Subject: Standard-size servo for our radio sets

Hello,

We sell radio sets for model aircraft, cars and boats, and want our own standard hobby RC servo to pack with them: it turns an arm to the angle that the receiver asks for. We expect to need 300,000 a year.

It has to fit the trays and arms that modellers already own. The tray opening is 41 x 20.5 mm, with screws on a 50 x 9.8 mm pattern that pass through the usual rubber mounts with 4.5 mm necks. There is room for 30 mm below the mounting face and 18 mm above it. Arms have the 25-tooth spline, 5.9 mm over the teeth, need about 4 mm of its length, and are held by a 2.6 x 8 mm tapping screw. The lead should be at least 250 mm long and end in a J-type plug: three 0.64 mm square pins at 2.54 mm pitch, with the key on the signal side. With its lead, the servo may weigh 50 g.

At 6 V it must give 0.29 N m when stalled, which is 3 kg hung 10 mm from the axis, and turn at 273 degrees a second. At 4.8 V we need 0.24 N m. The stall figures are for a few seconds; 0.08 N m must be held for a whole flight. Neutral is a 1.52 ms pulse, and the arm should reach at least 80 degrees each way from there. If it is driven past its range, it must stop without breaking.

These servos live beside engines, in dust. Neutral must stay steady through seasons of vibration and side load on the arm. The lead gets pulled. Water-tightness isn't needed. Owners strip gears in crashes, so they should be able to change them with a screwdriver and no soldering.

Regards,
Product manager, radio sets

The designer's answer:

**1. Loads set by the arm**

The worst case is a stall with 3 kg at 10 mm: 0.29 N m of torque and 29 N of side load at the top of the spline. The tray fixes the plan size. I make the case 40.58 x 19.98 mm at its foot, where draft makes it widest. That leaves 0.42 and 0.52 mm in the opening.

**2. Motor upright, sensor beside it**

A can motor 17.1 mm across and 18 mm long stands upright, with a 13 mm potentiometer beside it. Together they take 30.1 mm of a 38.45 mm bay. A motor lying down would also fit, but its shaft would be square to the output and the first mesh would need a crown gear. Upright, every gear is a plain spur gear.

The motor sets the height. The board's top is at 2.9 mm, the can starts 0.1 mm above it, and the deck that carries the motor is at 21 mm. Tall electronics therefore go under the potentiometer, where there is 13 mm of height.

**3. A ratio between speed and torque**

With its plain 6 V winding the motor runs free at 11,600 rpm and stalls at 0.0018 N m. Through 243:1, at 90% a mesh, that would give only 0.8 x 0.0018 x 243 x 0.66 = 0.23 N m at 4.8 V. So the winding has a seventh fewer turns, in thicker wire. Speed and torque both rise by a sixth, to 13,500 rpm and 0.0021 N m, and the stall current goes from 0.6 to 0.82 A.

The speed target is 45.5 rpm, so the ratio can't exceed 297. Torque pulls the other way: 0.29 / 0.0021 = 138 before any losses. I choose 9:51, 10:50, 8:28 and 11:27, which make 243:1.

- Free speed is 13,500 / 243 = 55.6 rpm, or 333 degrees a second.
- Stall torque without loss is 0.0021 x 243 = 0.51 N m at 6 V and 0.41 N m at 4.8 V, so the train must pass 59% for the 0.24 N m. At 90% a mesh it passes 66%.

Three stages would lose less. But with the same last stage, the other two would need about 10:1 each, and a 90-tooth wheel of module 0.3 is 27 mm across in a room 17.6 mm wide.

**4. Four stages on two pins**

Four meshes in a line would put the end axes 38.4 mm apart, more than the room's whole length of 38.2 mm. So the train folds back. The first three centre distances are all 9.0 mm, which lets the first and third gears share one pin while the second turns above the motor. The last distance is 11.4 mm.

Modules rise with load: 0.3, 0.3, 0.5 and 0.6. At the output wheel the tooth force is 0.29 N m / 8.1 mm = 36 N. Over 4.15 mm of shared width, with a form factor of about 0.43, the root bears 36 / (4.15 x 0.6 x 0.43) = 34 MPa. The fillets see up to 1.8 times that by estimate, or 61 MPa. Acetal yields at about 65 MPa, but PA6 in room air at about 45, so the third gear isn't shown to bear a stall even for seconds. The last two stages have 25 degree teeth, which are thicker at the root.

Nylon and acetal alternate, so no plastic gear meshes with its own material. The motor pinion is brass, because its wall under the teeth is only 0.35 mm. The pins are hardened needle rollers, 1.5 mm thick. Both meshes of the third gear push the centre pin the same way, with 36 + 19 = 55 N. Even at the middle of its 8.75 mm span that gives 55 x 8.75 / 4 / 0.33 = 365 MPa, and hardened steel bears more than 1,500.

**5. Keeping arm load off the sensor**

The cheap layout lets the potentiometer's shaft carry the lower end of the output gear. The sensor would then take about 29 x 7.8 / 16.4 = 14 N from the arm alone, and vibration would wear it.

Instead, the gear runs in two oil-filled bronze bushes about 10 mm apart. The upper one sits in the case; the lower one sits in the gear and turns on a hollow stub. The arm puts 29 x 17.7 / 10 = 51 N on the upper bush, and the gear mesh up to 13 N more: about 64 N, or 4 MPa over 6 x 2.5 mm.

The potentiometer's shaft passes up through the stub. A small acetal plate slides in a slot of the gear and grips the shaft's flats with two spring jaws. It passes on rotation, but only about a newton of side load by estimate. Its 0.03 mm of slot play costs about 0.3 degrees each way.

**6. Ends of travel**

The signal commands 90 degrees each way, solid stops stand at 100, and the potentiometer ends at 110. A lug on the output gear meets the stops at a mean radius of 5.65 mm, so a stall presses with 51 N. Each stop has a buttress behind it.

**7. A case in three layers**

The middle case has a deck: gears load from above, motor and electronics from below. A two-part shell would still need that deck as an extra piece. Four 2 x 28 mm screws clamp all three layers and reach 5.7 mm into the upper case. With the upper case off, the four plastic gears come out and every solder joint stays whole. The ears belong to the upper case, and their holes open to the ends so that rubber mounts push in.

Bare seams and a bare bush would let fine dust in. So each seam holds a rubber gasket, 0.5 mm thick in a 0.4 mm gap. The corner posts meet and set that gap, so the gaskets don't shift the gears. The lower gasket is open at the lead, where its ends butt on the grommet. A 6 x 1 mm O-ring lies round the shaft above the upper bush. Without it only 0.1 mm of plain shaft would stand there, so shaft and collar are 1.2 mm taller for it.

**8. Board and lead**

One 0.8 mm FR4 board takes the motor's tags and the potentiometer's legs directly, so neither needs a wire. It carries a catalogue servo chip and a 4 A MOSFET bridge against the motor's 0.82 A at stall. That full current would load the teeth with 0.34 N m at 6 V, so a small controller reads the current over a resistor and chops the bridge. It holds a stall to 0.73 A, which gives 0.30 N m if the train passes 66%. After 3 seconds it allows only 0.22 A, enough for 0.09 N m, until the motor has drawn less for as long. A trimmer sets neutral before the bottom is closed. A rubber grommet, squeezed between two case parts, grips the flat lead.

**Making, at 300,000 a year**

- Three case parts: injection moulded in PBT-GF30, with 0.5 degree draft and walls near 1 mm.
- First and third gears: moulded in PA6. Second gear, output gear and drive plate: moulded in acetal. The cluster gears' gates are sunk so that their stubs clear the case.
- Motor pinion: turned from brass C360 rod, then hobbed.
- Grommet: moulded in NBR. Gaskets: die-cut from 0.5 mm NBR sheet. Name plate: die-cut PET film.
- Board: etched, placed and soldered.
- Bought: motor, potentiometer, bushes, O-ring, needle rollers, screws, and lead with plug.

**Assembly**

1. Press the pinion on the motor. Push the greased O-ring into the upper case and press in the upper bush after it; stick on the name plate. Put the drive plate in the output gear and press in the lower bush.
2. Fit the potentiometer and its two clamp screws from below, then the motor, screwed from above with thread lock.
3. Lower the first gear 0.7 mm off its axis and slide it into mesh; set both pins.
4. Add the second gear, the output gear at neutral and the third gear. Grease them, lay on the upper gasket and fit the upper case.
5. Thread the lead through the grommet, solder it, lay in the board and solder the tags and legs.
6. Set neutral at 1.52 ms, lay on the lower gasket, close the bottom and drive the four screws.

**Check against the brief**

- Tray opening: met by the case. The grommet's soft sleeve stands 5.8 mm beyond the end and must bend on the way in: to be tested.
- Mount pattern, spline, arm screw and plug: met; the 4.5 mm holes lie at 50 x 9.8 mm, 4.4 mm of spline stands above the collar, with 25 teeth over 5.9 mm and a 2.1 mm hole 8 mm deep, and the plug takes three 0.64 mm pins at 2.54 mm.
- Depth below the mounting face: met, 26.6 of 30 mm. Height above: met, 16.5 of 18 mm.
- Mass: met by estimate, about 44.5 of 50 g with lead.
- Lead: met, about 280 mm against 250.
- 0.29 N m at 6 V: missed by estimate; at the 0.73 A limit it needs 64% efficiency, but 90% a mesh, less about 0.02 N m in the bushes at a friction coefficient of 0.1, leaves 0.28 N m. The limit must rise towards the motor's 0.82 A, where 57% is enough, and the torque be tested.
- 0.24 N m at 4.8 V: to be tested; 90% a mesh gives 0.8 x 0.0021 x 243 x 0.66 = 0.27 N m, which leaves 0.03 N m for the O-ring's drag and the bushes, which take about 0.02. If the test falls short, the ratio must rise.
- 273 degrees a second: to be tested; friction may slow the motor by less than 18%.
- 0.08 N m held: to be tested; about 0.2 A through 7.3 ohm makes 0.3 W in the winding, and the 0.22 A limit needs 58% efficiency.
- Travel: open; 90 degrees each way with about 3 degrees of scatter, if the radio sends pulses of 0.63 to 2.41 ms. At 9.9 microseconds a degree, pulses of 1 to 2 ms give only about 50 degrees each way. Which do your sets send? For 1 to 2 ms the potentiometer's end resistors must change, to give about 5.7 microseconds a degree: 84 degrees on the shorter side, which leaves room for the scatter.
- Driven past its range: stops fitted; the blow of a hard swing into them must be worked out from the rotor's inertia, and tested.
- Neutral at 1.52 ms: met, set on each servo with the trimmer.
- Steady neutral, vibration, side load, engine heat, dust and lead pull: to be tested.
- 300,000 a year: not shown; the number of mould cavities must be worked out.
- Gear change with a screwdriver: met for the four plastic gears, if the output gear is sold with its bush and drive plate. Missed for the brass pinion, which is pressed on a soldered motor. Would you accept a spare middle case, complete with motor, potentiometer, board and lead, for that one gear?

Weak spots: a stall at the 0.73 A limit puts 3.9 W into the motor, and beside an engine a long one would be a fire risk. The cut to 0.22 A leaves 0.4 W, but heating tests, with repeated stalls too, must show that 3 seconds is soon enough. The motor's figures also disagree: 6 V at 13,500 rpm, or 1,414 rad/s, means 0.0042 N m per ampere, but 0.0021 N m at 0.82 A is only 0.0026. If the current is right and the torque isn't, the 0.73 A limit would let 0.73 x 0.0042 x 243 x 0.66 = 0.49 N m onto the teeth. At stall the tooth fillets work near the acetal's strength and above the nylon's, so the third gear needs a stronger plastic or wider teeth. The fine first mesh needs the motor's pilot within 0.05 mm of its place, and its nylon wheel swells in room air. The gaskets are only 0.8 to 1 mm wide, and an owner who changes gears can pinch either, as the same four screws hold the bottom. The O-ring's drag costs some speed and torque.

The servo can't be released until the motor's torque per ampere and the loss of the train, the bushes and the O-ring have been measured, both current limits corrected by them, the third gear strengthened, and the heating tests passed.

design.py (build123d, millimetres) builds the pieces and their assembly, and ends with product, the parts list, where each made piece names the folder of its shop programs. Its other words: bodies: what moves as one, the first standing still; joins: how the copies of a body hold; joints: a tree, each at 0 in the pose drawn; flexible: thin and springy; stops: copies that meet at the end of a range; couples: gears, screws, belts and cables; cables: drawn only; order: each copy with the way it comes from, and how far; show: about six seconds of the product at work; yearly: how many are made in a year; spec: the ratings, loads, sizes and flows of such a product; drives: what moves each axis; tools: tool points with their payload; tolerances: datums, sizes and fits that matter, by piece. Part 1 of 2:

FILE: design.py
"""Standard servo with indirect potentiometer drive."""

from math import acos, atan2, cos, degrees, pi, radians, sin, tan

from build123d import *


# The servo's frame: x runs from the output end to the motor end, z from the bottom up the output shaft.

# Case outside; it fits the standard servo bay, 41 x 20.5
CASE_L, CASE_W, CASE_R = 40.2, 19.6, 0.8  # at the upper seam; draft widens it toward the bottom
DRAFT = 0.5
LOWER_SEAM, UPPER_SEAM = 2, 23.8
FLARE = (UPPER_SEAM - LOWER_SEAM) * tan(radians(DRAFT))
FOOT_L, FOOT_W, FOOT_R = CASE_L + 2 * FLARE, CASE_W + 2 * FLARE, CASE_R + FLARE
END_Z, SHOULDER_Z, STEP_Z, PLATEAU_Z = 32.8, 35.1, 35.5, 36
EDGE_R, BLEND_R, BOTTOM_EDGE = 0.5, 0.2, 0.9
SHOULDER_X = (-17.8, 1.9)  # level between these, falling to both ends
STEP_X = (-18.8, 0.7)
PLATEAU_X = (1.9, 14.3, 17.4)  # front, back, foot of the back slope
STEP_FOOT = (-19.95, 32.3)  # where the step's front slope starts, inside the chamfer
TOP_W, NOSE_D = 17.6, 4.8
CONE_D, CONE_Z = (14.4, 10.6), 37.2
TICK_PITCH, TICK_R, TICK = 30, 7.4, (1.4, 0.5, 0.2)  # raised marks round the cone, by which the horn's angle is read
COLLAR_D, COLLAR_Z, SHAFT_HOLE = 9.8, 38.7, 6.3
PLATE_X, PLATE_L, PLATE_W, PLATE_R, PLATE_T = 8.2, 10.6, 16, 0.4, 0.2

EAR_SPAN, EAR_W, EAR_Z, EAR_T, EAR_CHAMFER = 55.4, 18.2, 26.6, 2.4, 0.7
EAR_HOLES, EAR_HOLE_D, EAR_SLOT = (50, 9.8), 4.5, 2.7
RIB_SPAN, RIB_W, RIB_H = 48.4, 1.2, 1

# Case inside
WALL, THIN_WALL = 1, 0.8
FIT, SNUG, CLOSE = 0.08, 0.05, 0.025  # play a side: between mouldings, round what is centred, and where a mesh depends on it
FLOOR_Z, BOARD_Z, BOARD_T = THIN_WALL, 2.1, 0.8
REBATE_Z = BOARD_Z + BOARD_T
REBATE_L, REBATE_W = 38.9, 18.3  # takes the board and the bottom case's corner sleeves
NIB_X, NIB_W, NIB_BITE = (-8, 2, 12), 0.5, 0.04  # crush ribs on the bottom case's rim that press the board to its ledge
BAY_L, BAY_W = 38.45, 17.65  # motor and amplifier bay at its mouth
DECK_Z, DECK_T = 21, 1
DECK_TOP = DECK_Z + DECK_T
ROOM_L, ROOM_W = CASE_L - 2 * WALL, CASE_W - 2 * WALL
CEILING_Z = SHOULDER_Z - WALL
WHEEL_ROOM_D = 17.9  # the side walls are eased for the output wheel
VAULT_X, VAULT_Z = (2.9, 13.8, 15.8), (PLATEAU_Z - PLATE_T - WALL, 32.3)  # room under the plateau: top and foot
LIP_H, LIP_END, LIP_SIDE, LIP_X = 0.7, 9, 9, (-9.5, 10)
GASKET_T, GASKET_ROOM = 0.5, 0.4  # relaxed, and squeezed in either seam; the corner posts meet and set the gap
WEB_X, WEB_H = 1.1, 6  # cross wall beside the motor
LEAD_IN, SMALL_LEAD_IN, FINE_CHAMFER, INSIDE_R = 0.3, 0.2, 0.15, 0.3

# Case screws: thread-forming, with a JIS pan head
SCREW_GRID = (35.2, 14.6)
SCREW_D, SCREW_L, SCREW_PITCH, SCREW_HEAD = 2, 28, 0.6, (3.5, 1.3)
SCREW_Z, NOTCH_R = 1.5, 1.9
SLEEVE_R = 2.4  # round the screws at the board's level
SCREW_CLEAR, SCREW_PILOT, SCREW_THREAD_L, SCREW_POINT = 2.2, 1.7, 8, 0.4
PILOT_L = (9.8, 8)  # cored to the wall, at the output end and the motor end
POST_R = (1.45, 1.95, 1.75)  # round the screws in bay, gear floor and upper case

# Gear train: (module, pinion teeth, wheel teeth, the pinion's profile shift), from the motor on.
# Teeth this fine want precision moulds: tooth and bore within 0.03, centre distance within 0.05.
# With the running play against them, all four meshes keep a contact ratio of 1.1 or more.
STAGES = [(0.3, 9, 51, 0.4), (0.3, 10, 50, 0.4), (0.5, 8, 28, 0.3), (0.6, 11, 27, 0.25)]  # 243 to 1 in all
# (pressure angle, dedendum, the pinion's addendum). At stall, with the play taken up, the roots of the last two stages
# bear 27 to 29 MPa in the pinions and 33 to 34 in the wheels, and 1.6 to 1.8 times that in the fillets: a short-time load.
TOOTH_FORMS = [(20, 1.25, 0.95), (20, 1.25, 0.95), (25, 1.15, 0.9), (25, 1.15, 0.95)]
BACKLASH = 0.12  # in modules
SWELL_ROOM = (0.03, 0.02)  # the first wheel's fine teeth are set in and thinned by this, as its nylon swells in room air
CENTRES = [module * (pinion + wheel) / 2 for module, pinion, wheel, _ in STAGES]
RATIOS = [wheel / pinion for _, pinion, wheel, _ in STAGES]
OUTPUT_X = -10
CENTRE_X = OUTPUT_X + CENTRES[3]
MOTOR_X = CENTRE_X + CENTRES[0]  # the second shaft stands above the motor
END_PLAY, GEAR_GAP = 0.2, 0.4  # each gear's float, and the room between faces that pass one another
PINION_Z, PINION_H, PINION_BORE, PINION_LEAD_IN = 22.15, 1.4, 1.5, 0.1  # pressed over the ridges on the motor's shaft
FIRST_Z, FIRST_WHEEL_H = 22.25, 1
FIRST_HUB, FIRST_DISH, FIRST_COLLAR = (6.8, 2.05), (5, 0.95), (2.3, 0.2)  # diameter and height; the third gear rests on the collar
SECOND_Z, SECOND_WHEEL_H = 24.8, 1.3
THIRD_Z, THIRD_WHEEL_H, THIRD_H = SECOND_Z + SECOND_WHEEL_H + GEAR_GAP, 2.5, 7.05
THIRD_HUB, THIRD_DISH, THIRD_RECESS = 8.3, (3.8, 1.8), 0.8
THIRD_WHEEL_Z = THIRD_Z + THIRD_H - THIRD_WHEEL_H
FIRST_H, SECOND_H = THIRD_Z - FIRST_Z, THIRD_Z + THIRD_H - SECOND_Z
SECOND_HUB, SECOND_DISH = (5.6, THIRD_WHEEL_Z - GEAR_GAP - SECOND_Z), (3.8, 1.8)
WEB_T, RIM_T = 0.8, 1.1
GATE_POCKET, GATE_DEPTH = (1.8, 1.2), 0.35  # the cluster gears' pin gates are sunk, so that their stubs clear the case
FIRST_GATE_X, SECOND_GATE_X = (FIRST_HUB[0] + FIRST_DISH[0]) / 4, (SECOND_HUB[0] + SECOND_DISH[0]) / 4
THIRD_GATE_X = THIRD_DISH[0] / 2 + 1

# Gear shafts: DIN 5402-3 needle rollers, which are never longer than their size; captive in blind seats with END_PLAY to spare
PIN_D, PIN_SEAT, PIN_BOSS, PIN_LEAD_IN = 1.5, 1.52, 3.2, 0.1
GEAR_BORE = PIN_D + 2 * CLOSE
CENTRE_PIN_Z, CENTRE_PIN_L = 21.8, 11.8
SECOND_PIN_Z, SECOND_PIN_L = 25.2, 9.8
HOOD_Z, HOOD_D = 23.75, 6.4  # roof over the motor pinion
FIRST_SWEEP, FIRST_SLIDE = 8.1, 0.7  # the first gear drops in beside the hood and slides under it

# Oil-filled sintered bushes, sold sized: (bore, outside, length)
UPPER_BUSH, UPPER_BUSH_Z = (6, 9, 2.5), CEILING_Z
LOWER_BUSH, LOWER_BUSH_Z = (5, 8, 2.5), 24.2
BUSH_PRESS, BUSH_CHAMFER = 0.04, 0.15
SHAFT_RING, SHAFT_RING_ROOM = (6, 1), (7.8, 1.2)  # O-ring above the upper bush: bore and section; its room's diameter and height
SEAT_RIBS, SEAT_RIB_H, SEAT_RIB_R = 9, 0.07, 0.3  # crush ribs in both seats, which hold whatever the moulding's scatter
PEDESTAL_D, STUB_D, STUB_BORE, STUB_H = 7.4, LOWER_BUSH[0] - 2 * CLOSE, 3.4, 2.3  # carries the lower bush

# Output gear; Futaba 25-tooth spline with a core hole for the 2.6 x 8 horn screw
SPLINE_D, SPLINE_ROOT, SPLINE_TEETH, SPLINE_TOP, SPLINE_CHAMFER = 5.9, 5.45, 25, 43.1, 0.35
SPLINE_Z, SPLINE_TAPER, HORN_PILOT, HORN_DEPTH = 37.9, 0.1, 2.1, 8
OUTPUT_Z, OUTPUT_WHEEL_Z = 24.3, THIRD_Z - END_PLAY
OUTPUT_WHEEL_H = THIRD_WHEEL_Z - GEAR_GAP - OUTPUT_WHEEL_Z
SKIRT_D, THRUST_D, JOURNAL_D = 10.2, 7.4, UPPER_BUSH[0] - 2 * CLOSE
OUTPUT_WEB_Z, OUTPUT_CORE, SPOKES = 29.5, (4.9, 32.3), 9
LUG_R, LUG_W, LUG_H = 6.6, 3, 2.5
STOP_Y, STOP_T, STOP_Z, STOP_BUTTRESS = 4.7, 1.2, THIRD_WHEEL_Z, (2.6, 5.7)  # the buttress's length and place
TRAVEL, OVERTRAVEL = 90, 10  # each way by the signal, and on from there to the stops; the potentiometer ends at 110

# Drive plate: it slides along x in the output gear's slot, and along y on the potentiometer's flats, which its two jaws grip
# with 2 N each. So it turns the shaft without play, also once the acetal has relaxed, and passes on a newton of side load.
DRIVE_D, DRIVE_W, DRIVE_T = 7.4, 5.1, 1.2
DRIVE_PLAY, DRIVE_FLOAT = 0.03, 0.4  # across the slot and along it
DRIVE_WINDOW = (2.3, 3.6)  # at the plate's underside; it narrows up to the jaws' tips
JAW_T, JAW_W, JAW_L, JAW_BITE = 0.8, 2.4, 2.4, 0.1  # each jaw bends by more than the moulding scatters
DRIVE_Z = LOWER_BUSH_Z + LOWER_BUSH[2]

# Potentiometer, 13 mm; its legs are moulded into a stalk that reaches down to the board
POT_D, POT_H, POT_SEAT_H = 13, 5, 3.6
POT_SHAFT_D, POT_SHAFT_L, POT_SHAFT_IN, POT_FLATS, POT_FLAT_L = 3, 11, 4, 2, 5.6
POT_KEY_W, POT_TONGUE, POT_STALK = 2, (9.2, 6.8, 1.2), (1.2, 6.4)
POT_LEG_X, POT_LEG_PITCH, POT_LEG = 8.2, 2.5, (0.4, 0.7)
POT_SCREW, POT_SCREW_L, POT_WASHER = (5.95, 5.7), 5, (5.5, 0.4)  # one each side of the stalk; the washers lap its back by 1
POT_BOSS_D, POT_PROUD, POT_PILOT_Z = 4.1, 0.05, 21.2

# Motor with a can of size RF-020, held by two ISO 7045 M2 x 3 screws with thread lock; boss and holes assumed
MOTOR_D, MOTOR_L, MOTOR_R, MOTOR_CAP = 17.1, 18, 0.7, (16.3, 2.5)
MOTOR_BOSS, MOTOR_REAR_BOSS = (4.5, 1), (4.5, 0.8)
PILOT_POSITION = 0.1  # zone for the motor's pilot, from the centre shaft's seat
MOTOR_SHAFT_D, MOTOR_SHAFT_L, MOTOR_SHAFT_IN = 1.5, 2.55, 17
KNURL_D, KNURL_RIDGES, KNURL_R, KNURL_L = 1.6, 4, 0.13, 1.1  # sharp ridges, which cut into the pinion without stretching it
MOTOR_SCREW_SPAN, MOTOR_SCREW_D, MOTOR_SCREW_L, MOTOR_SCREW_HEAD = 11, 2, 3, (4, 1.6)
MOTOR_PEG_X, MOTOR_PEG_D, MOTOR_PEG_H = 5.5, 1.5, 1.3  # enters the can's one index hole, so that the plus tag lies on +y
MOTOR_THREAD_L, MOTOR_TAG_SPAN, MOTOR_TAG = 2.6, 12, (1.2, 0.3)

# Amplifier board
BOARD_L, BOARD_W = REBATE_L - 2 * FIT, REBATE_W - 2 * FIT
BOARD_NOTCH_R, BOARD_END_X, BOARD_BAY = SLEEVE_R + 0.15, -16.2, (3.6, 5.8)  # the lead climbs onto the board in the bay
LEAD_PAD_X, LEAD_PAD_PITCH = -13, 2
LEAD_HOLE, POT_HOLE, TAG_HOLE, REAR_BOSS_HOLE = 0.9, 1.1, 1.5, 5
TRIMMER_AT, TRIMMER_HOLE = (-10.3, -5.7), 3.2  # neutral is set through this hole before the bottom is closed
CHIP_AT, CHIP_PITCH, CHIP_HOLE, CHIP_BODY = (-14.5, 5.46), 1.27, 0.75, (19, 2.8, 8.3)  # first pin of the 14P5A zig-zag package
TAIL_Z, TAIL_POINT = 1.3, 0.2  # where legs and tags end under the board, and the width of their points

# Lead and its grommet: (width, height) of each section
WIRE_D, LEAD_Z = 1.2, 2.5
GROMMET_NOTCH, GROMMET_NECK, GROMMET_WINGS = (5.6, 3), (5.6, 3.4), (7.2, 3)  # the notch squeezes the neck onto the lead
GROMMET_FLANGE, GROMMET_ROOT, GROMMET_TIP = (7, 4.2), (6, 3.4), (5.6, 3)
GROMMET_FLANGE_T, GROMMET_L, GROMMET_R = 1, 5.8, 0.9
GROMMET_WAY = (3.5, 1.05)  # tight on the lead over its whole length
GROMMET_NECK_L = (FOOT_L - BAY_L) / 2 + FIT

# Futaba J plug: three sockets at 2.54 for 0.64 square pins, key rib on the signal side
PLUG_L, PLUG_W, PLUG_T, PLUG_PITCH = 14.5, 7.9, 2.7, 2.54
PLUG_KEY, PLUG_CELL, PLUG_MOUTH, PLUG_WINDOW = (9, 1.2, 0.7), 1.7, 1, (4, 1.4)
CONTACT_X, CONTACT_L, CONTACT_PIN = 2.5, 11, 0.64

LEAD_COURSE = [
    ((-9.5, 1, 47.5), (0.2, 1, 0.3)), ((-15.5, 3, 49.5), (0.2, 1, 0.6)), ((-28, 9, 50.5), (0.2, 0.8, 1)), ((-40, 16, 51.5), (0.2, 0.6, 1)),
    ((-51.5, 24.5, 51), (0, 0.3, 1)), ((-63.5, 34, 48), (-0.5, 0, 1)), ((-71, 35.5, 42.5), (-0.7, -0.3, 0.8)), ((-76, 34, 35.5), (-0.7, -0.4, 0.6)),
    ((-81, 28, 21.5), (-0.7, -0.3, 0.6)), ((-80, 15, 9), (-0.6, 0, 0.8)), ((-70, 2, 4), (-0.2, -0.1, 1)), ((-54, -6, 9), (-0.4, -0.2, 1)),
    ((-40, -8, 20), (-0.6, -0.4, 0.7)), ((-32, -9, 27), (-0.7, -0.4, 0.7)), ((-23, -8, 38.5), (-0.8, -0.5, 0.4)), ((-20, -5.5, 50), (-0.8, -0.6, 0)),
    ((-21, -2.5, 55.5), (-0.7, -0.7, 0)), ((-26.5, 2.5, 59), (-0.7, -0.7, 0)), ((-37, 10, 59), (-0.5, -0.7, 0.5)), ((-47, 18.5, 56.5), (-0.1, -0.8, 0.6)),
    ((-55.5, 25, 52), (0.3, -0.9, 0.3)), ((-60.5, 27.5, 47.5), (0.6, -0.8, 0.1)),
]
PLUG_AT, PLUG_WAY, PLUG_ACROSS = (-60.5, 27.5, 44.5), (9, 5, -10), (1, -1, 0)

LEAN = degrees(atan2((EAR_SPAN - FOOT_L) / 2, EAR_Z - BOTTOM_EDGE))
POSE = Pos(0, 0, EAR_SPAN / 2 * cos(radians(LEAN)) - EAR_Z * sin(radians(LEAN))) * Rot(0, 90 - LEAN, 0)
PLUG = Plane(PLUG_AT, x_dir=PLUG_WAY, z_dir=Vector(PLUG_WAY).cross(Vector(PLUG_ACROSS)))

ON_BASE = (Align.CENTER, Align.CENTER, Align.MIN)
HANGING = (Align.CENTER, Align.CENTER, Align.MAX)
CORNERS = [(sx, sy) for sx in (-1, 1) for sy in (-1, 1)]
SCREWS = [(sx * SCREW_GRID[0] / 2, sy * SCREW_GRID[1] / 2) for sx, sy in CORNERS]
MOTOR_SCREWS = [(MOTOR_X, side * MOTOR_SCREW_SPAN / 2) for side in (-1, 1)]
MOTOR_TAGS = [(MOTOR_X, side * MOTOR_TAG_SPAN / 2) for side in (-1, 1)]
POT_SCREWS = [(OUTPUT_X + POT_SCREW[0], side * POT_SCREW[1]) for side in (-1, 1)]
POT_LEGS = [(OUTPUT_X + POT_LEG_X, k * POT_LEG_PITCH) for k in (-1, 0, 1)]
CHIP_PINS = [(CHIP_AT[0] + k * CHIP_PITCH, CHIP_AT[1] + k % 2 * 2 * CHIP_PITCH) for k in range(14)]
LEAD_PADS = [(LEAD_PAD_X, k * LEAD_PAD_PITCH) for k in (-1, 0, 1)]


def level(z):
    return Plane.XY.offset(z)


def polar(radius, angle):
    return radius * cos(angle), radius * sin(angle)


def corner_blocks(radius, z):
    """Four blocks that reach from a radius inside each case screw out past the corner."""
    size = 8
    with BuildSketch(level(z)) as blocks:
        with GridLocations(SCREW_GRID[0] + size - 2 * radius, SCREW_GRID[1] + size - 2 * radius, 2, 2):
            RectangleRounded(size, size, radius)
    return blocks.sketch


def room_outline(length, width, post, z):
    """The inside of the case between its four corner posts."""
    posts = corner_blocks(post, 0)
    with BuildSketch(level(z)) as room:
        Rectangle(length, width)
        add(posts, mode=Mode.SUBTRACT)
    return room.sketch


def drafted(outline, height):
    """A level outline extruded up or down, narrowing by the mould's draft."""
    with BuildPart() as prism:
        extrude(outline, height)
        sides = prism.faces().filter_by(lambda f: abs(f.normal_at().Z) < 0.5)
        draft(sides, Plane(outline.center(), z_dir=(0, 0, height)), DRAFT)
    return prism.part


def side_profile(points):
    """A closed outline in (x, z), on the case's middle plane."""
    with BuildSketch(Plane.XZ) as profile:
        with BuildLine():
            Polyline(*points, close=True)
        make_face()
    return profile.sketch


def gear_radii(stage, teeth, shift):
    """Root and tip radius; a pinion's tips are shortened to keep a land."""
    module, pinion_teeth, _, _ = STAGES[stage]
    _, dedendum, pinion_addendum = TOOTH_FORMS[stage]
    addendum = pinion_addendum if teeth == pinion_teeth else 1
    return module * (teeth / 2 - dedendum + shift), module * (teeth / 2 + addendum + shift)


def gear_outline(stage, teeth, shift, z, turn=0, thinning=0):
    """Involute spur teeth with round roots; the first tooth lies `turn` pitches from +x."""
    module, alpha = STAGES[stage][0], radians(TOOTH_FORMS[stage][0])
    root, tip = gear_radii(stage, teeth, shift)
    base = module * teeth / 2 * cos(alpha)
    foot = max(base, root + 0.3 * module)

    def half_tooth(radius):
        roll = acos(base / radius)
        return (pi / 2 + 2 * shift * tan(alpha) - BACKLASH / 2 - thinning / module) / teeth + tan(alpha) - alpha - tan(roll) + roll

    flank, pitch = (foot, (foot + tip) / 2, tip), 2 * pi / teeth
    with BuildSketch(level(z)) as outline:
        with BuildLine():
            for k in range(teeth):
                middle = (k + turn) * pitch
                rising = [polar(r, middle - half_tooth(r)) for r in flank]
                falling = [polar(r, middle + half_tooth(r)) for r in reversed(flank)]
                ThreePointArc(*rising)
                ThreePointArc(rising[-1], polar(tip, middle), falling[0])
                ThreePointArc(*falling)
                ThreePointArc(falling[-1], polar(root, middle + pitch / 2), polar(foot, middle + pitch - half_tooth(foot)))
        make_face()
    return outline.sketch


def wheel_outline(stage, z):
    module, _, teeth, shift = STAGES[stage]
    set_in, thinning = SWELL_ROOM if stage == 0 else (0, 0)
    return gear_outline(stage, teeth, -shift - set_in / module, z, thinning=thinning)


def pinion_outline(stage, z, turn=0.5):
    _, teeth, _, shift = STAGES[stage]
    return gear_outline(stage, teeth, shift, z, turn)


def web_recess(stage, hub_d, face_z, depth):
    """The ring between a wheel's hub and its rim, sunk up or down from the wheel's face, with a rounded floor."""
    _, _, teeth, shift = STAGES[stage]
    with BuildPart() as recess:
        with BuildSketch(level(face_z)):
            Circle(gear_radii(stage, teeth, -shift)[0] - RIM_T)
            Circle(hub_d / 2, mode=Mode.SUBTRACT)
        extrude(amount=depth)
        fillet(recess.edges().group_by(Axis.Z)[-1 if depth > 0 else 0], INSIDE_R)
    return recess.part


def dish(diameter, depth, z=0):
    """A round recess sunk up or down from a face, with a rounded floor."""
    with BuildPart() as recess:
        with BuildSketch(level(z)):
            Circle(diameter / 2)
        extrude(amount=depth)
        fillet(recess.edges().group_by(Axis.Z)[-1 if depth > 0 else 0], INSIDE_R)
    return recess.part


def gate_pocket(x, z, way):
    """The dimple round a pin gate, sunk up (1) or down (-1) from a face."""
    with BuildPart() as pocket:
        with Locations(Plane((x, 0, z), z_dir=(0, 0, way))):
            Cone(GATE_POCKET[0] / 2, GATE_POCKET[1] / 2, GATE_DEPTH, align=ON_BASE)
    return pocket.part


def pilot_hole(depth):
    """The drafted core hole for a thread-forming screw, up from z = 0, with a lead-in one pitch deep."""
    with BuildPart() as hole:
        Cone(SCREW_PILOT / 2, SCREW_PILOT / 2 - depth * tan(radians(DRAFT)), depth, align=ON_BASE)
        Cone(SCREW_D / 2 + SNUG, SCREW_PILOT / 2 - SNUG, SCREW_PITCH, align=ON_BASE)
    return hole.part


def bush_seat(outside, depth):
    """The room for a pressed bush, up from z = 0, with crush ribs and a lead-in."""
    radius = (outside - BUSH_PRESS) / 2
    with BuildPart() as seat:
        with BuildSketch():
            Circle(radius)
            with PolarLocations(radius - SEAT_RIB_H + SEAT_RIB_R, SEAT_RIBS):
                Circle(SEAT_RIB_R, mode=Mode.SUBTRACT)
        extrude(amount=depth)
        Cone(radius + SMALL_LEAD_IN, radius - SMALL_LEAD_IN, 2 * SMALL_LEAD_IN, align=ON_BASE)
    return seat.part


def rim(part, diameter, z, x=0):
    """The circular edges of that diameter at that height."""
    circles = part.edges().filter_by(GeomType.CIRCLE)
    return circles.filter_by(lambda e: abs(2 * e.radius - diameter) < 0.01 and (e.arc_center - Vector(x, 0, z)).length < 0.01)


def shoulder_line(inset):
    """The case's top in side view, or the ceiling a wall of `inset` under it."""
    end, rise = CASE_L / 2 + WALL, SHOULDER_Z - END_Z
    front, back = (atan2(rise, run) for run in (CASE_L / 2 + SHOULDER_X[0], CASE_L / 2 - SHOULDER_X[1]))
    return [
        (-end, UPPER_SEAM),
        (-end, END_Z - WALL * tan(front) - inset / cos(front)),
        (SHOULDER_X[0] + inset * tan(front / 2), SHOULDER_Z - inset),
        (SHOULDER_X[1] - inset * tan(back / 2), SHOULDER_Z - inset),
        (end, END_Z - WALL * tan(back) - inset / cos(back)),
        (end, UPPER_SEAM),
    ]


def make_upper_case():
    with BuildPart() as case:
        # Shell with falling shoulders
        with BuildSketch(level(UPPER_SEAM)):
            RectangleRounded(CASE_L, CASE_W, CASE_R)
        extrude(amount=PLATEAU_Z - UPPER_SEAM, taper=DRAFT)
        extrude(side_profile(shoulder_line(0)), CASE_W, both=True, mode=Mode.INTERSECT)
        top = case.faces().filter_by(lambda f: f.normal_at().Z > 0.5)
        fillet([e for e in top.edges() if abs(e.center().Y) > WALL or abs(e.center().X) > ROOM_L / 2], EDGE_R)

        # Step round the output, bearing cone, name-plate plateau and its nose over the centre shaft
        sunk = STEP_FOOT[1]
        step = [STEP_FOOT, (STEP_X[0], STEP_Z), (STEP_X[1], STEP_Z), (STEP_X[1], sunk)]
        plateau = [(PLATEAU_X[0], sunk), (PLATEAU_X[0], PLATEAU_Z), (PLATEAU_X[1], PLATEAU_Z), (PLATEAU_X[2], END_Z), (PLATEAU_X[2], sunk)]
        for outline in (step, plateau):
            with BuildPart() as pad:
                extrude(side_profile(outline), TOP_W / 2, both=True)
                fillet(pad.edges().filter_by(lambda e: e.center().Z > END_Z + BLEND_R), BLEND_R)
        with Locations((CENTRE_X, 0, PLATEAU_Z)):
            Cylinder(NOSE_D / 2, PLATEAU_Z - sunk, align=HANGING)
        with Locations((OUTPUT_X, 0, STEP_Z)):
            Cone(CONE_D[0] / 2, CONE_D[1] / 2, CONE_Z - STEP_Z, align=ON_BASE)
            Cylinder(COLLAR_D / 2, COLLAR_Z - STEP_Z, align=ON_BASE)
            with PolarLocations(TICK_R, 360 // TICK_PITCH - 1, TICK_PITCH, 360 - TICK_PITCH):
                Box(*TICK, align=ON_BASE)
        with BuildSketch(level(PLATEAU_Z)):
            with Locations((PLATE_X, 0)):
                RectangleRounded(PLATE_L + 4 * SNUG, PLATE_W + 4 * SNUG, PLATE_R + 2 * SNUG)
        extrude(amount=-PLATE_T, mode=Mode.SUBTRACT)

        # Ears and their ribs
        with BuildSketch(level(EAR_Z)) as ears:
            Rectangle(EAR_SPAN, EAR_W)
            chamfer(ears.vertices(), EAR_CHAMFER)
            with GridLocations(*EAR_HOLES, 2, 2):
                Circle(EAR_HOLE_D / 2, mode=Mode.SUBTRACT)
            with GridLocations(EAR_SPAN, EAR_HOLES[1], 2, 2):
                Rectangle(EAR_HOLE_D, EAR_SLOT, mode=Mode.SUBTRACT)
        extrude(amount=EAR_T)
        with Locations((0, 0, EAR_Z + EAR_T)):
            Box(RIB_SPAN, RIB_W, RIB_H, align=ON_BASE)

        # Gear room, higher under the plateau
        with BuildPart(mode=Mode.SUBTRACT):
            add(drafted(room_outline(ROOM_L, ROOM_W, POST_R[2], UPPER_SEAM), PLATEAU_Z - UPPER_SEAM))
            with BuildSketch(level(UPPER_SEAM)):
                with Locations((OUTPUT_X, 0)):
                    Circle(WHEEL_ROOM_D / 2)
                    Rectangle(WHEEL_ROOM_D / 2, CASE_W, mode=Mode.INTERSECT)
            extrude(amount=STOP_Z - UPPER_SEAM, taper=DRAFT)
            extrude(side_profile(shoulder_line(WALL)), CASE_W, both=True, mode=Mode.INTERSECT)
        with BuildPart(mode=Mode.SUBTRACT) as vault:
            outline = [(VAULT_X[0], VAULT_Z[1]), (VAULT_X[0], VAULT_Z[0]), (VAULT_X[1], VAULT_Z[0]), (VAULT_X[2], VAULT_Z[1])]
            extrude(side_profile(outline), TOP_W / 2 - WALL, both=True)
            fillet(vault.edges().filter_by(lambda e: e.center().Z > END_Z), INSIDE_R)
        with Locations((VAULT_X[0], 0, CEILING_Z)):
            Box(3 * WALL, TOP_W - 2 * WALL, WALL, align=HANGING, mode=Mode.SUBTRACT)

        # Stops for the output gear's lug, each with a buttress behind it
        stop_h, stop_end = CEILING_Z - STOP_Z, (CASE_W - WALL / 2) / 2
        for side in (-1, 1):
            with Locations(Pos(OUTPUT_X, 0, STOP_Z) * Rot(0, 0, side * (90 - TRAVEL - OVERTRAVEL))):
                with Locations(((LUG_W + STOP_T) / 2, side * (STOP_Y + stop_end) / 2)):
                    Box(STOP_T, stop_end - STOP_Y, stop_h, align=ON_BASE)
                with Locations(((LUG_W + STOP_BUTTRESS[0]) / 2, side * STOP_BUTTRESS[1])):
                    Box(STOP_BUTTRESS[0], WALL, stop_h, align=ON_BASE)

        # Seats for the upper bush and the two shafts
        seat = bush_seat(*UPPER_BUSH[1:])
        with Locations((OUTPUT_X, 0, UPPER_BUSH_Z)):
            add(seat, mode=Mode.SUBTRACT)
            Cylinder(SHAFT_HOLE / 2, COLLAR_Z - UPPER_BUSH_Z, align=ON_BASE, mode=Mode.SUBTRACT)
            Cylinder(SHAFT_RING_ROOM[0] / 2, UPPER_BUSH[2] + SHAFT_RING_ROOM[1], align=ON_BASE, mode=Mode.SUBTRACT)
        for x, mouth, end in (
            (CENTRE_X, THIRD_Z + THIRD_H - THIRD_DISH[1], CENTRE_PIN_Z + CENTRE_PIN_L),
            (MOTOR_X, SECOND_Z + SECOND_H, SECOND_PIN_Z + SECOND_PIN_L),
        ):
            with Locations((x, 0, mouth + END_PLAY)):
                Cylinder(PIN_BOSS / 2, VAULT_Z[0] - mouth - END_PLAY, align=ON_BASE)
                Cylinder(PIN_SEAT / 2, end - mouth, align=ON_BASE, mode=Mode.SUBTRACT)
            chamfer(rim(case, PIN_SEAT, mouth + END_PLAY, x), PIN_LEAD_IN)
            chamfer(rim(case, PIN_BOSS, mouth + END_PLAY, x), LEAD_IN)

        # Pilot holes for the case screws
        for pair, depth in zip((SCREWS[:2], SCREWS[2:]), PILOT_L):
            hole = pilot_hole(depth)
            with Locations(*[(x, y, UPPER_SEAM) for x, y in pair]):
                add(hole, mode=Mode.SUBTRACT)
    return case.part


def make_middle_case():
    with BuildPart() as case:
        with BuildSketch(level(LOWER_SEAM)):
            RectangleRounded(FOOT_L, FOOT_W, FOOT_R)
        extrude(amount=UPPER_SEAM - LOWER_SEAM, taper=DRAFT)

        # Bay for motor and amplifier; the screws run in open channels in the corner posts
        bay_h = DECK_Z - REBATE_Z
        with BuildSketch(level(LOWER_SEAM)):
            RectangleRounded(REBATE_L, REBATE_W, EDGE_R)
        extrude(amount=REBATE_Z - LOWER_SEAM, mode=Mode.SUBTRACT)
        with Locations((0, 0, LOWER_SEAM)):  # the rim stands back for the lower gasket
            Box(FOOT_L + WALL, FOOT_W + WALL, GASKET_ROOM, align=ON_BASE, mode=Mode.SUBTRACT)
        chamfer(case.faces().sort_by(Axis.Z)[0].inner_wires()[0].edges(), SMALL_LEAD_IN)
        with BuildPart(mode=Mode.SUBTRACT) as bay:
            add(drafted(room_outline(BAY_L, BAY_W, POST_R[0], REBATE_Z), bay_h))
            fillet(bay.edges().group_by(Axis.Z)[-1], INSIDE_R)
        with BuildSketch(level(REBATE_Z)):
            for (x, y), (sx, sy) in zip(SCREWS, CORNERS):
                SlotCenterPoint((x - sx, y - sy), (x, y), SCREW_CLEAR + 2 * bay_h * tan(radians(DRAFT)))
        extrude(amount=bay_h, taper=DRAFT, mode=Mode.SUBTRACT)
        with Locations(*[(x, y, DECK_Z) for x, y in SCREWS]):
            Cylinder(SCREW_CLEAR / 2, UPPER_SEAM - DECK_Z, align=ON_BASE, mode=Mode.SUBTRACT)
        with Locations((-FOOT_L / 2, 0, LEAD_Z)):
            Box(2 * GROMMET_NECK_L, *GROMMET_NOTCH, mode=Mode.SUBTRACT)

        # Under the deck: cross wall, and the potentiometer's keyed seat with the bosses for its clamp screws
        with BuildSketch(level(DECK_Z)):
            with Locations((WEB_X, 0)):
                Rectangle(WALL, BAY_W + WALL / 2)
        extrude(amount=-WEB_H, taper=DRAFT)
        seat_r, boss_z = POT_D / 2 + CLOSE, DECK_Z - POT_H + POT_PROUD
        with BuildSketch(level(DECK_Z)):
            with Locations((OUTPUT_X, 0)):
                Circle(POT_D / 2 + WALL)
        extrude(amount=-POT_SEAT_H, taper=DRAFT)
        with Locations((OUTPUT_X, 0, DECK_Z - POT_SEAT_H)):
            Cone(seat_r + LEAD_IN, seat_r - SNUG, LEAD_IN + SNUG, align=ON_BASE, mode=Mode.SUBTRACT)
        with BuildSketch(level(DECK_Z)):
            with Locations(*POT_SCREWS):
                Circle(POT_BOSS_D / 2)
        extrude(amount=boss_z - DECK_Z, taper=DRAFT)
        with Locations((OUTPUT_X, 0, DECK_Z)):
            Cone(seat_r + POT_H * tan(radians(DRAFT)), seat_r, POT_H, align=HANGING, mode=Mode.SUBTRACT)
        hole = pilot_hole(POT_PILOT_Z - boss_z)
        with Locations(*[(x, y, boss_z) for x, y in POT_SCREWS]):
            add(hole, mode=Mode.SUBTRACT)
        with Locations((OUTPUT_X + POT_D / 2, 0, DECK_Z)):
            Box(3 * WALL, POT_KEY_W + 2 * CLOSE, POT_SEAT_H, align=HANGING, mode=Mode.SUBTRACT)

        # Gear floor, with lips that locate the upper case
        inside_l, inside_w = ROOM_L - 2 * CLOSE, ROOM_W - 2 * CLOSE
        extrude(room_outline(inside_l, inside_w, POST_R[1], DECK_TOP), UPPER_SEAM - DECK_TOP, mode=Mode.SUBTRACT)
        with BuildSketch(level(UPPER_SEAM)):  # the rim stands back for the upper gasket
            Rectangle(FOOT_L, FOOT_W)
            Rectangle(inside_l, inside_w, mode=Mode.SUBTRACT)
        extrude(amount=-GASKET_ROOM, mode=Mode.SUBTRACT)
        with BuildSketch(level(DECK_TOP)):
            with GridLocations(inside_l - WALL, 0, 2, 1):
                Rectangle(WALL, LIP_END)
            with Locations(*[(x, side * (inside_w - WALL) / 2) for x in LIP_X for side in (-1, 1)]):
                Rectangle(LIP_SIDE, WALL)
        extrude(amount=UPPER_SEAM + LIP_H - DECK_TOP)
        lips = case.edges().group_by(Axis.Z)[-1]
        chamfer(lips.filter_by(lambda e: abs(e.center().X) > inside_l / 2 - 0.01 or abs(e.center().Y) > inside_w / 2 - 0.01), SMALL_LEAD_IN)

        # Pedestal under the lower bush and hood over the motor pinion, both cut back for the first wheel
        with BuildSketch(level(DECK_TOP)):
            with Locations((OUTPUT_X, 0)):
                Circle(PEDESTAL_D / 2)
            with Locations((CENTRE_X - FIRST_SLIDE, 0)):
                Circle(FIRST_SWEEP, mode=Mode.SUBTRACT)
        extrude(amount=LOWER_BUSH_Z - DECK_TOP, taper=DRAFT)
        with BuildSketch(level(DECK_TOP)):
            with Locations((MOTOR_X, 0)):
                Circle(HOOD_D / 2)
            with Locations((CENTRE_X, 0)):
                Circle(FIRST_SWEEP + FIT, mode=Mode.SUBTRACT)
        extrude(amount=HOOD_Z + THIN_WALL - DECK_TOP, taper=DRAFT)
        with Locations((OUTPUT_X, 0, LOWER_BUSH_Z)):
            Cylinder(STUB_D / 2, STUB_H, align=ON_BASE)
        chamfer(rim(case, STUB_D, LOWER_BUSH_Z + STUB_H, OUTPUT_X), SMALL_LEAD_IN)
        with BuildSketch(level(DECK_Z)):
            with Locations((OUTPUT_X, 0)):
                Circle(STUB_BORE / 2)
        extrude(amount=LOWER_BUSH_Z + STUB_H - DECK_Z, taper=DRAFT, mode=Mode.SUBTRACT)

        # Motor pilot, screw holes and index peg
        with BuildSketch(level(DECK_Z)):
            with Locations((MOTOR_X, 0)):
                Circle(MOTOR_BOSS[0] / 2 + CLOSE)
        extrude(amount=HOOD_Z - DECK_Z, taper=DRAFT, mode=Mode.SUBTRACT)
        with Locations((MOTOR_X, 0, DECK_Z)):
            Cone(MOTOR_BOSS[0] / 2 + LEAD_IN, MOTOR_BOSS[0] / 2, LEAD_IN, align=ON_BASE, mode=Mode.SUBTRACT)
        with Locations(*[(x, y, DECK_Z) for x, y in MOTOR_SCREWS]):
            Cylinder(SCREW_CLEAR / 2, DECK_T, align=ON_BASE, mode=Mode.SUBTRACT)
        with Locations((MOTOR_X + MOTOR_PEG_X, 0, DECK_Z)):
            Cylinder(MOTOR_PEG_D / 2, MOTOR_PEG_H, align=HANGING)
        chamfer(rim(case, MOTOR_PEG_D, DECK_Z - MOTOR_PEG_H, MOTOR_X + MOTOR_PEG_X), LEAD_IN)

        # Bosses that seat the two shafts and carry the first and second gears
        for x, foot, top, seat in (
            (CENTRE_X, DECK_TOP, FIRST_Z + FIRST_DISH[1], CENTRE_PIN_Z),
            (MOTOR_X, HOOD_Z, SECOND_Z + SECOND_DISH[1], SECOND_PIN_Z),
        ):
            with Locations((x, 0, top)):
                Cylinder(PIN_BOSS / 2, top - foot, align=HANGING)
                Cylinder(PIN_SEAT / 2, top - seat, align=HANGING, mode=Mode.SUBTRACT)
            chamfer(rim(case, PIN_SEAT, top, x), PIN_LEAD_IN)
        fillet(rim(case, PIN_BOSS, DECK_TOP, CENTRE_X), SMALL_LEAD_IN)
    return case.part


def make_bottom_case():
    corners = corner_blocks(SLEEVE_R, 0)
    with BuildPart() as case:
        with BuildSketch():
            RectangleRounded(FOOT_L, FOOT_W, FOOT_R)
        extrude(amount=LOWER_SEAM)
        chamfer(case.edges().group_by(Axis.Z)[0], BOTTOM_EDGE)

        # Corner sleeves locate the cover and rise to the middle case's posts; crush ribs on the rim clamp the board
        with BuildSketch(level(LOWER_SEAM)):
            RectangleRounded(BOARD_L, BOARD_W, EDGE_R)
            add(corners, mode=Mode.INTERSECT)
        extrude(amount=REBATE_Z - LOWER_SEAM)
        with Locations(*[(x, side * (BAY_W + BOARD_W) / 4, LOWER_SEAM) for x in NIB_X for side in (-1, 1)]):
            Box(NIB_W, (BOARD_W - BAY_W) / 2, BOARD_Z + NIB_BITE - LOWER_SEAM, align=ON_BASE)
        with BuildPart(mode=Mode.SUBTRACT) as hollow:
            extrude(room_outline(BAY_L, BAY_W, NOTCH_R + THIN_WALL, FLOOR_Z), LOWER_SEAM - FLOOR_Z)
            fillet(hollow.edges().group_by(Axis.Z)[0], INSIDE_R)

        # Sunk corners for the screw heads
        extrude(corner_blocks(NOTCH_R, 0), SCREW_Z, mode=Mode.SUBTRACT)
        with Locations(*[(x, y, SCREW_Z) for x, y in SCREWS]):
            Cylinder(SCREW_CLEAR / 2, REBATE_Z - SCREW_Z, align=ON_BASE, mode=Mode.SUBTRACT)

        # Seat for the grommet's neck and wings
        with Locations((-FOOT_L / 2, 0, LEAD_Z)):
            Box(2 * GROMMET_NECK_L, *GROMMET_NOTCH, mode=Mode.SUBTRACT)
        with Locations((GROMMET_NECK_L + GROMMET_FLANGE_T - FOOT_L / 2, 0, LEAD_Z)):
            Box(2 * GROMMET_FLANGE_T, GROMMET_WINGS[0] + 2 * FIT, GROMMET_WINGS[1], mode=Mode.SUBTRACT)
    return case.part


def make_name_plate():
    with BuildPart() as plate:
        with BuildSketch():
            RectangleRounded(PLATE_L, PLATE_W, PLATE_R)
        extrude(amount=PLATE_T)
    return plate.part


def cluster_gear(stage, wheel_h, height, hub, hollow, gate_x):
    """A wheel with the next stage's pinion above it, dished underneath to sit over its shaft's boss."""
    with BuildPart() as gear:
        extrude(wheel_outline(stage, 0), wheel_h)
        with BuildSketch(level(wheel_h)):
            Circle(hub[0] / 2)
        extrude(amount=hub[1] - wheel_h, taper=DRAFT)
        extrude(pinion_outline(stage + 1, hub[1]), height - hub[1])
        add(dish(*hollow), mode=Mode.SUBTRACT)
        add(gate_pocket(gate_x, 0, 1), mode=Mode.SUBTRACT)
        Cylinder(GEAR_BORE / 2, height, align=ON_BASE, mode=Mode.SUBTRACT)
        chamfer(rim(gear, GEAR_BORE, hollow[1]), PIN_LEAD_IN)
    return gear.part


def make_first_gear():
    pinion_top = FIRST_H - FIRST_COLLAR[1]
    with BuildPart() as gear:
        add(cluster_gear(0, FIRST_WHEEL_H, pinion_top, FIRST_HUB, FIRST_DISH, FIRST_GATE_X))
        with BuildSketch(level(pinion_top)):
            Circle(FIRST_COLLAR[0] / 2)
            Circle(GEAR_BORE / 2, mode=Mode.SUBTRACT)
        extrude(amount=FIRST_COLLAR[1])
    return gear.part


def make_second_gear():
    with BuildPart() as gear:
        add(cluster_gear(1, SECOND_WHEEL_H, SECOND_H, SECOND_HUB, SECOND_DISH, SECOND_GATE_X))
        add(web_recess(1, SECOND_HUB[0], SECOND_WHEEL_H, WEB_T - SECOND_WHEEL_H), mode=Mode.SUBTRACT)
    return gear.part


def make_third_gear():
    wheel_z = THIRD_WHEEL_Z - THIRD_Z
    with BuildPart() as gear:
        extrude(pinion_outline(3, 0, turn=0), wheel_z)
        extrude(wheel_outline(2, wheel_z), THIRD_WHEEL_H)
        add(web_recess(2, THIRD_HUB, wheel_z, THIRD_RECESS), mode=Mode.SUBTRACT)
        add(dish(THIRD_DISH[0], -THIRD_DISH[1], THIRD_H), mode=Mode.SUBTRACT)
        add(gate_pocket(THIRD_GATE_X, THIRD_H, -1), mode=Mode.SUBTRACT)
        Cylinder(GEAR_BORE / 2, THIRD_H, align=ON_BASE, mode=Mode.SUBTRACT)
        chamfer(rim(gear, GEAR_BORE, 0), FINE_CHAMFER)
    return gear.part


def make_output_gear():
    heights = DRIVE_Z, OUTPUT_WHEEL_Z, OUTPUT_WEB_Z, UPPER_BUSH_Z - END_PLAY, SPLINE_Z, SPLINE_TOP
    drive_z, wheel_z, web_z, thrust_z, spline_z, top = (z - OUTPUT_Z for z in heights)
    with BuildPart() as gear:
        # Spline with a chamfered tip
        pitch = 2 * pi / SPLINE_TEETH
        for z, taper in ((spline_z, 0), (top, SPLINE_TAPER)):
            crest, root = (SPLINE_D - taper) / 2, (SPLINE_ROOT - taper) / 2
            with BuildSketch(level(z)):
                with BuildLine():
                    for k in range(SPLINE_TEETH):
                        angles = [(k + half / 2) * pitch for half in range(3)]
                        points = [polar(radius, angle) for radius, angle in zip((root, crest, root), angles)]
                        ways = [polar(1, angle + pi / 2) for angle in angles]
                        Spline(points[:2], tangents=ways[:2])
                        Spline(points[1:], tangents=ways[1:])
                make_face()
        loft(ruled=True)
        with Locations((0, 0, top)):
            Cone(SPLINE_D / 2 - SPLINE_CHAMFER + top, SPLINE_D / 2 - SPLINE_CHAMFER, top, align=HANGING, mode=Mode.INTERSECT)

        # Journal, thrust shoulder, wheel with spokes that back its rim, stop lug and skirt
        with Locations((0, 0, thrust_z)):
            Cylinder(JOURNAL_D / 2, spline_z - thrust_z, align=ON_BASE)
        with BuildSketch(level(web_z)):
            Circle(THRUST_D / 2)
        extrude(amount=thrust_z - web_z, taper=2 * DRAFT)
        extrude(wheel_outline(3, wheel_z), OUTPUT_WHEEL_H)
        add(web_recess(3, SKIRT_D, wheel_z, web_z - wheel_z), mode=Mode.SUBTRACT)
        with BuildSketch(level(wheel_z)):
            with PolarLocations((SKIRT_D + RIM_T) / 2, SPOKES):
                Rectangle(2 * RIM_T, WEB_T)
        extrude(amount=web_z - wheel_z)
        with Locations((-LUG_R / 2, 0, wheel_z + OUTPUT_WHEEL_H)):
            Box(LUG_R, LUG_W, LUG_H, align=ON_BASE)
        Cylinder(SKIRT_D / 2, wheel_z, align=ON_BASE)

        # Seat for the lower bush, slot for the drive plate, and core holes from both ends
        slot_z = drive_z + DRIVE_T + END_PLAY
        add(bush_seat(LOWER_BUSH[1], drive_z), mode=Mode.SUBTRACT)
        with BuildSketch(level(drive_z)):
            Circle((DRIVE_D + DRIVE_FLOAT) / 2)
            Rectangle(SKIRT_D, DRIVE_W + DRIVE_PLAY, mode=Mode.INTERSECT)
        extrude(amount=slot_z - drive_z, mode=Mode.SUBTRACT)
        chamfer(gear.edges().filter_by(Axis.X).filter_by(lambda e: abs(e.center().Z - drive_z) < 0.01), FINE_CHAMFER)
        with BuildSketch(level(slot_z)):
            Circle(OUTPUT_CORE[0] / 2)
        extrude(amount=OUTPUT_CORE[1] - OUTPUT_Z - slot_z, taper=2 * DRAFT, mode=Mode.SUBTRACT)
        with Locations((0, 0, top)):
            Cylinder(HORN_PILOT / 2, HORN_DEPTH, align=HANGING, mode=Mode.SUBTRACT)
        chamfer(rim(gear, HORN_PILOT, top), LEAD_IN)
    return gear.part


def make_motor_pinion():
    with BuildPart() as pinion:
        extrude(pinion_outline(0, 0, turn=0), PINION_H)
        Cylinder(PINION_BORE / 2, PINION_H, align=ON_BASE, mode=Mode.SUBTRACT)
        chamfer(rim(pinion, PINION_BORE, PINION_H), PINION_LEAD_IN)
    return pinion.part


def jaw_lean():
    """The angle at which the window narrows, so that the jaws' tips bite on the potentiometer's flats."""
    return degrees(atan2((DRIVE_WINDOW[0] - POT_FLATS) / 2 + JAW_BITE, DRIVE_T + JAW_L))


def drive_window():
    with BuildPart() as window:
        with BuildSketch():
            Rectangle(*DRIVE_WINDOW)
        extrude(amount=DRIVE_T + JAW_L, taper=jaw_lean())
    return window.part


def make_drive_plate():
    """Drawn with its jaws relaxed."""
    root_gap = DRIVE_WINDOW[0] - 2 * DRIVE_T * tan(radians(jaw_lean()))
    with BuildPart() as plate:
        with BuildSketch():
            Circle(DRIVE_D / 2)
            Rectangle(DRIVE_D, DRIVE_W, mode=Mode.INTERSECT)
        extrude(amount=DRIVE_T)
        with BuildSketch(level(DRIVE_T)):
            Rectangle(root_gap + 2 * JAW_T, JAW_W)
        extrude(amount=JAW_L, taper=jaw_lean())
        add(drive_window(), mode=Mode.SUBTRACT)
        chamfer(plate.faces().sort_by(Axis.Z)[0].inner_wires()[0].edges(), SMALL_LEAD_IN)
    return plate.part


def bush(bore, outside, length):
    with BuildPart() as ring:
        Cylinder(outside / 2, length, align=ON_BASE)
        Cylinder(bore / 2, length, align=ON_BASE, mode=Mode.SUBTRACT)
        chamfer(ring.edges().filter_by(GeomType.CIRCLE), BUSH_CHAMFER)
    return ring.part

def make_upper_bush():
    return bush(*UPPER_BUSH)


def make_lower_bush():
    return bush(*LOWER_BUSH)


def make_shaft_ring():
    """Drawn relaxed; z = 0 is its middle."""
    bore, section = SHAFT_RING
    with BuildPart() as ring:
        Torus((bore + section) / 2, section / 2)
    return ring.part


def gasket(length, width, radius, inside):
    """A flat ring for a seam, drawn relaxed."""
    with BuildPart() as seal:
        with BuildSketch():
            RectangleRounded(length, width, radius)
            Rectangle(*inside, mode=Mode.SUBTRACT)
        extrude(amount=GASKET_T)
    return seal.part


def make_upper_gasket():
    return gasket(CASE_L, CASE_W, CASE_R, (ROOM_L, ROOM_W))


def make_lower_gasket():
    """Open at the lead, where its ends butt on the grommet's neck."""
    with BuildPart() as seal:
        add(gasket(FOOT_L, FOOT_W, FOOT_R, (REBATE_L, REBATE_W)))
        with Locations((-FOOT_L / 2, 0, 0)):
            Box(2 * GROMMET_NECK_L, GROMMET_NOTCH[0], 4 * GASKET_T, mode=Mode.SUBTRACT)
    return seal.part


def make_grommet():
    """Along x: the flange lies against the case at x = 0, the sleeve points to -x."""
    with BuildPart() as grommet:
        for section, x in ((GROMMET_ROOT, -GROMMET_FLANGE_T), (GROMMET_TIP, -GROMMET_L)):
            with BuildSketch(Plane.YZ.offset(x)):
                RectangleRounded(*section, GROMMET_R)
        loft()
        with BuildSketch(Plane.YZ):
            RectangleRounded(*GROMMET_FLANGE, GROMMET_R)
        extrude(amount=-GROMMET_FLANGE_T)
        with BuildSketch(Plane.YZ):
            Rectangle(*GROMMET_NECK)
        extrude(amount=GROMMET_NECK_L)
        with BuildSketch(Plane.YZ.offset(GROMMET_NECK_L)):
            Rectangle(*GROMMET_WINGS)
        extrude(amount=GROMMET_FLANGE_T)
        with BuildSketch(Plane.YZ):
            SlotOverall(*GROMMET_WAY)
        extrude(amount=GROMMET_L, both=True, mode=Mode.SUBTRACT)
    return grommet.part


def board_outline():
    notches = corner_blocks(BOARD_NOTCH_R, 0)
    with BuildSketch() as outline:
        Rectangle(BOARD_L, BOARD_W)
        add(notches, mode=Mode.SUBTRACT)
        with Locations((BOARD_END_X, 0)):
            Rectangle(BOARD_L, BOARD_W, align=(Align.MAX, Align.CENTER), mode=Mode.SUBTRACT)
            RectangleRounded(*BOARD_BAY, WALL, mode=Mode.SUBTRACT)
        with Locations((MOTOR_X, 0)):
            Circle(REAR_BOSS_HOLE / 2, mode=Mode.SUBTRACT)
    return outline.sketch


def make_board():
    with BuildPart() as board:
        extrude(board_outline(), BOARD_T)
        for places, diameter in (
            (CHIP_PINS, CHIP_HOLE), (LEAD_PADS, LEAD_HOLE), (POT_LEGS, POT_HOLE), (MOTOR_TAGS, TAG_HOLE), ([TRIMMER_AT], TRIMMER_HOLE),
        ):
            with Locations(*places):
                Hole(diameter / 2)
    return board.part


def make_motor():
    """The can's front lies on z = 0; the index hole is on +x, the plus tag on +y."""
    with BuildPart() as motor:
        Cylinder(MOTOR_D / 2, MOTOR_L - MOTOR_CAP[1], align=HANGING)
        fillet(rim(motor, MOTOR_D, 0), MOTOR_R)
        Cylinder(MOTOR_CAP[0] / 2, MOTOR_L, align=HANGING)
        Cylinder(MOTOR_BOSS[0] / 2, MOTOR_BOSS[1], align=ON_BASE)
        with Locations((0, 0, -MOTOR_L)):
            Cylinder(MOTOR_REAR_BOSS[0] / 2, MOTOR_REAR_BOSS[1], align=HANGING)
            with GridLocations(0, MOTOR_TAG_SPAN, 1, 2):
                Box(*MOTOR_TAG, DECK_Z - MOTOR_L - TAIL_Z, align=HANGING)
        chamfer(motor.edges().group_by(Axis.Z)[0].filter_by(Axis.Y), (MOTOR_TAG[0] - TAIL_POINT) / 2)
        with Locations((MOTOR_PEG_X, 0, 0)):
            Cylinder(MOTOR_PEG_D / 2 + SNUG, MOTOR_THREAD_L, align=HANGING, mode=Mode.SUBTRACT)
        with GridLocations(0, MOTOR_SCREW_SPAN, 1, 2):
            Cylinder(MOTOR_SCREW_D / 2, MOTOR_THREAD_L, align=HANGING, mode=Mode.SUBTRACT)
        with Locations((0, 0, -MOTOR_SHAFT_IN - END_PLAY)):
            Cylinder((MOTOR_SHAFT_D + FIT) / 2, MOTOR_L + MOTOR_BOSS[1], align=ON_BASE, mode=Mode.SUBTRACT)
    return motor.part


def make_motor_shaft():
    with BuildPart() as shaft:
        with Locations((0, 0, MOTOR_SHAFT_L)):
            Cylinder(MOTOR_SHAFT_D / 2, MOTOR_SHAFT_L + MOTOR_SHAFT_IN, align=HANGING)
        chamfer(shaft.edges().group_by(Axis.Z)[-1], FINE_CHAMFER)
        with BuildSketch(level(MOTOR_SHAFT_L - SMALL_LEAD_IN)):
            with PolarLocations(MOTOR_SHAFT_D / 2 - KNURL_R / 2, KNURL_RIDGES):
                RegularPolygon(KNURL_R, 3)
            Circle(KNURL_D / 2, mode=Mode.INTERSECT)
        extrude(amount=-KNURL_L)
    return shaft.part


def make_potentiometer():
    """Its front lies on z = 0; the key and the legs are on +x."""
    with BuildPart() as pot:
        Cylinder(POT_D / 2, POT_H, align=HANGING)
        chamfer(rim(pot, POT_D, 0), LEAD_IN)
        with Locations((POT_D / 2, 0, 0)):
            Box(2 * WALL, POT_KEY_W, POT_H, align=HANGING)
        with Locations((POT_TONGUE[0] / 2, 0, -POT_H)):
            Box(*POT_TONGUE, align=ON_BASE)
        with Locations((POT_LEG_X, 0, -POT_H)):
            Box(*POT_STALK, DECK_Z - POT_H - REBATE_Z, align=HANGING)
            with GridLocations(0, POT_LEG_PITCH, 1, 3):
                Box(*POT_LEG, DECK_Z - POT_H - TAIL_Z, align=HANGING)
        chamfer(pot.edges().group_by(Axis.Z)[0].filter_by(Axis.X), (POT_LEG[1] - TAIL_POINT) / 2)
        Cylinder((POT_SHAFT_D + FIT) / 2, POT_SHAFT_IN + END_PLAY, align=HANGING, mode=Mode.SUBTRACT)
    return pot.part


def make_potentiometer_shaft():
    with BuildPart() as shaft:
        with Locations((0, 0, POT_SHAFT_L)):
            Cylinder(POT_SHAFT_D / 2, POT_SHAFT_L + POT_SHAFT_IN, align=HANGING)
            with GridLocations(POT_FLATS + POT_SHAFT_D, 0, 2, 1):
                Box(POT_SHAFT_D, POT_SHAFT_D, POT_FLAT_L, align=HANGING, mode=Mode.SUBTRACT)
        chamfer(shaft.edges().group_by(Axis.Z)[-1], FINE_CHAMFER)
    return shaft.part


def pin(length):
    with BuildPart() as roller:
        Cylinder(PIN_D / 2, length, align=ON_BASE)
        chamfer(roller.edges().filter_by(GeomType.CIRCLE), FINE_CHAMFER)
    return roller.part


def make_centre_shaft():
    return pin(CENTRE_PIN_L)


def make_second_shaft():
    return pin(SECOND_PIN_L)


def pan_screw(diameter, length, head, point):
    """Cross-recessed pan head on z = 0, shank toward -z."""
    head_d, head_h = head
    with BuildPart() as screw:
        Cylinder(head_d / 2, head_h, align=ON_BASE)
        fillet(rim(screw, head_d, head_h), 0.65 * head_h)
        Cylinder(diameter / 2, length, align=HANGING)
        chamfer(rim(screw, diameter, -length), point)
        for turn in (0, 90):
            with BuildSketch(Plane.XZ.rotated((0, 0, turn))):
                Polygon((-0.3 * head_d, head_h), (-0.2, 0.2), (0.2, 0.2), (0.3 * head_d, head_h), align=None)
            extrude(amount=0.22, both=True, mode=Mode.SUBTRACT)
    return screw.part


def make_case_screw():
    return pan_screw(SCREW_D, SCREW_L, SCREW_HEAD, SCREW_POINT)


def make_motor_screw():
    return pan_screw(MOTOR_SCREW_D, MOTOR_SCREW_L, MOTOR_SCREW_HEAD, SMALL_LEAD_IN)


def make_potentiometer_screw():
    """The captive washer's underside lies on z = 0."""
    shank = pan_screw(SCREW_D, POT_SCREW_L, SCREW_HEAD, SCREW_POINT)
    with BuildPart() as screw:
        Cylinder(POT_WASHER[0] / 2, POT_WASHER[1], align=ON_BASE)
        with Locations((0, 0, POT_WASHER[1])):
            add(shank)
    return screw.part


def make_plug_housing():
    """Along +x from the face where the wires enter; the signal socket and the key are on -y."""
    with BuildPart() as housing:
        Box(PLUG_L, PLUG_W, PLUG_T, align=(Align.MIN, Align.CENTER, Align.CENTER))
        chamfer(housing.edges().group_by(Axis.X)[-1], SMALL_LEAD_IN)
        with Locations((PLUG_L - PLUG_KEY[0] / 2 - LEAD_IN, -(PLUG_W + PLUG_KEY[1]) / 2, (PLUG_KEY[2] - PLUG_T) / 2)):
            Box(*PLUG_KEY)
        with GridLocations(0, PLUG_PITCH, 1, 3):
            Box(2 * (CONTACT_X + CONTACT_L), PLUG_CELL, PLUG_CELL, mode=Mode.SUBTRACT)
            Box(2 * PLUG_L, PLUG_MOUTH, PLUG_MOUTH, mode=Mode.SUBTRACT)
            with Locations((PLUG_L / 2, 0, 0)):
                Box(*PLUG_WINDOW, PLUG_T, align=ON_BASE, mode=Mode.SUBTRACT)
    return housing.part


def make_plug_contact():
    with BuildPart() as contact:
        Box(CONTACT_L, PLUG_CELL, PLUG_CELL, align=(Align.MIN, Align.CENTER, Align.CENTER))
        with Locations((CONTACT_L, 0, 0)):
            Box(CONTACT_L, CONTACT_PIN, CONTACT_PIN, mode=Mode.SUBTRACT)
    return contact.part


def at(x, y, z):
    return [round(v, 4) for v in (POSE * Pos(x, y, z)).position]


def along(x, y, z):
    return [round(v, 6) for v in (Rot(0, 90 - LEAN, 0) * Pos(x, y, z)).position]
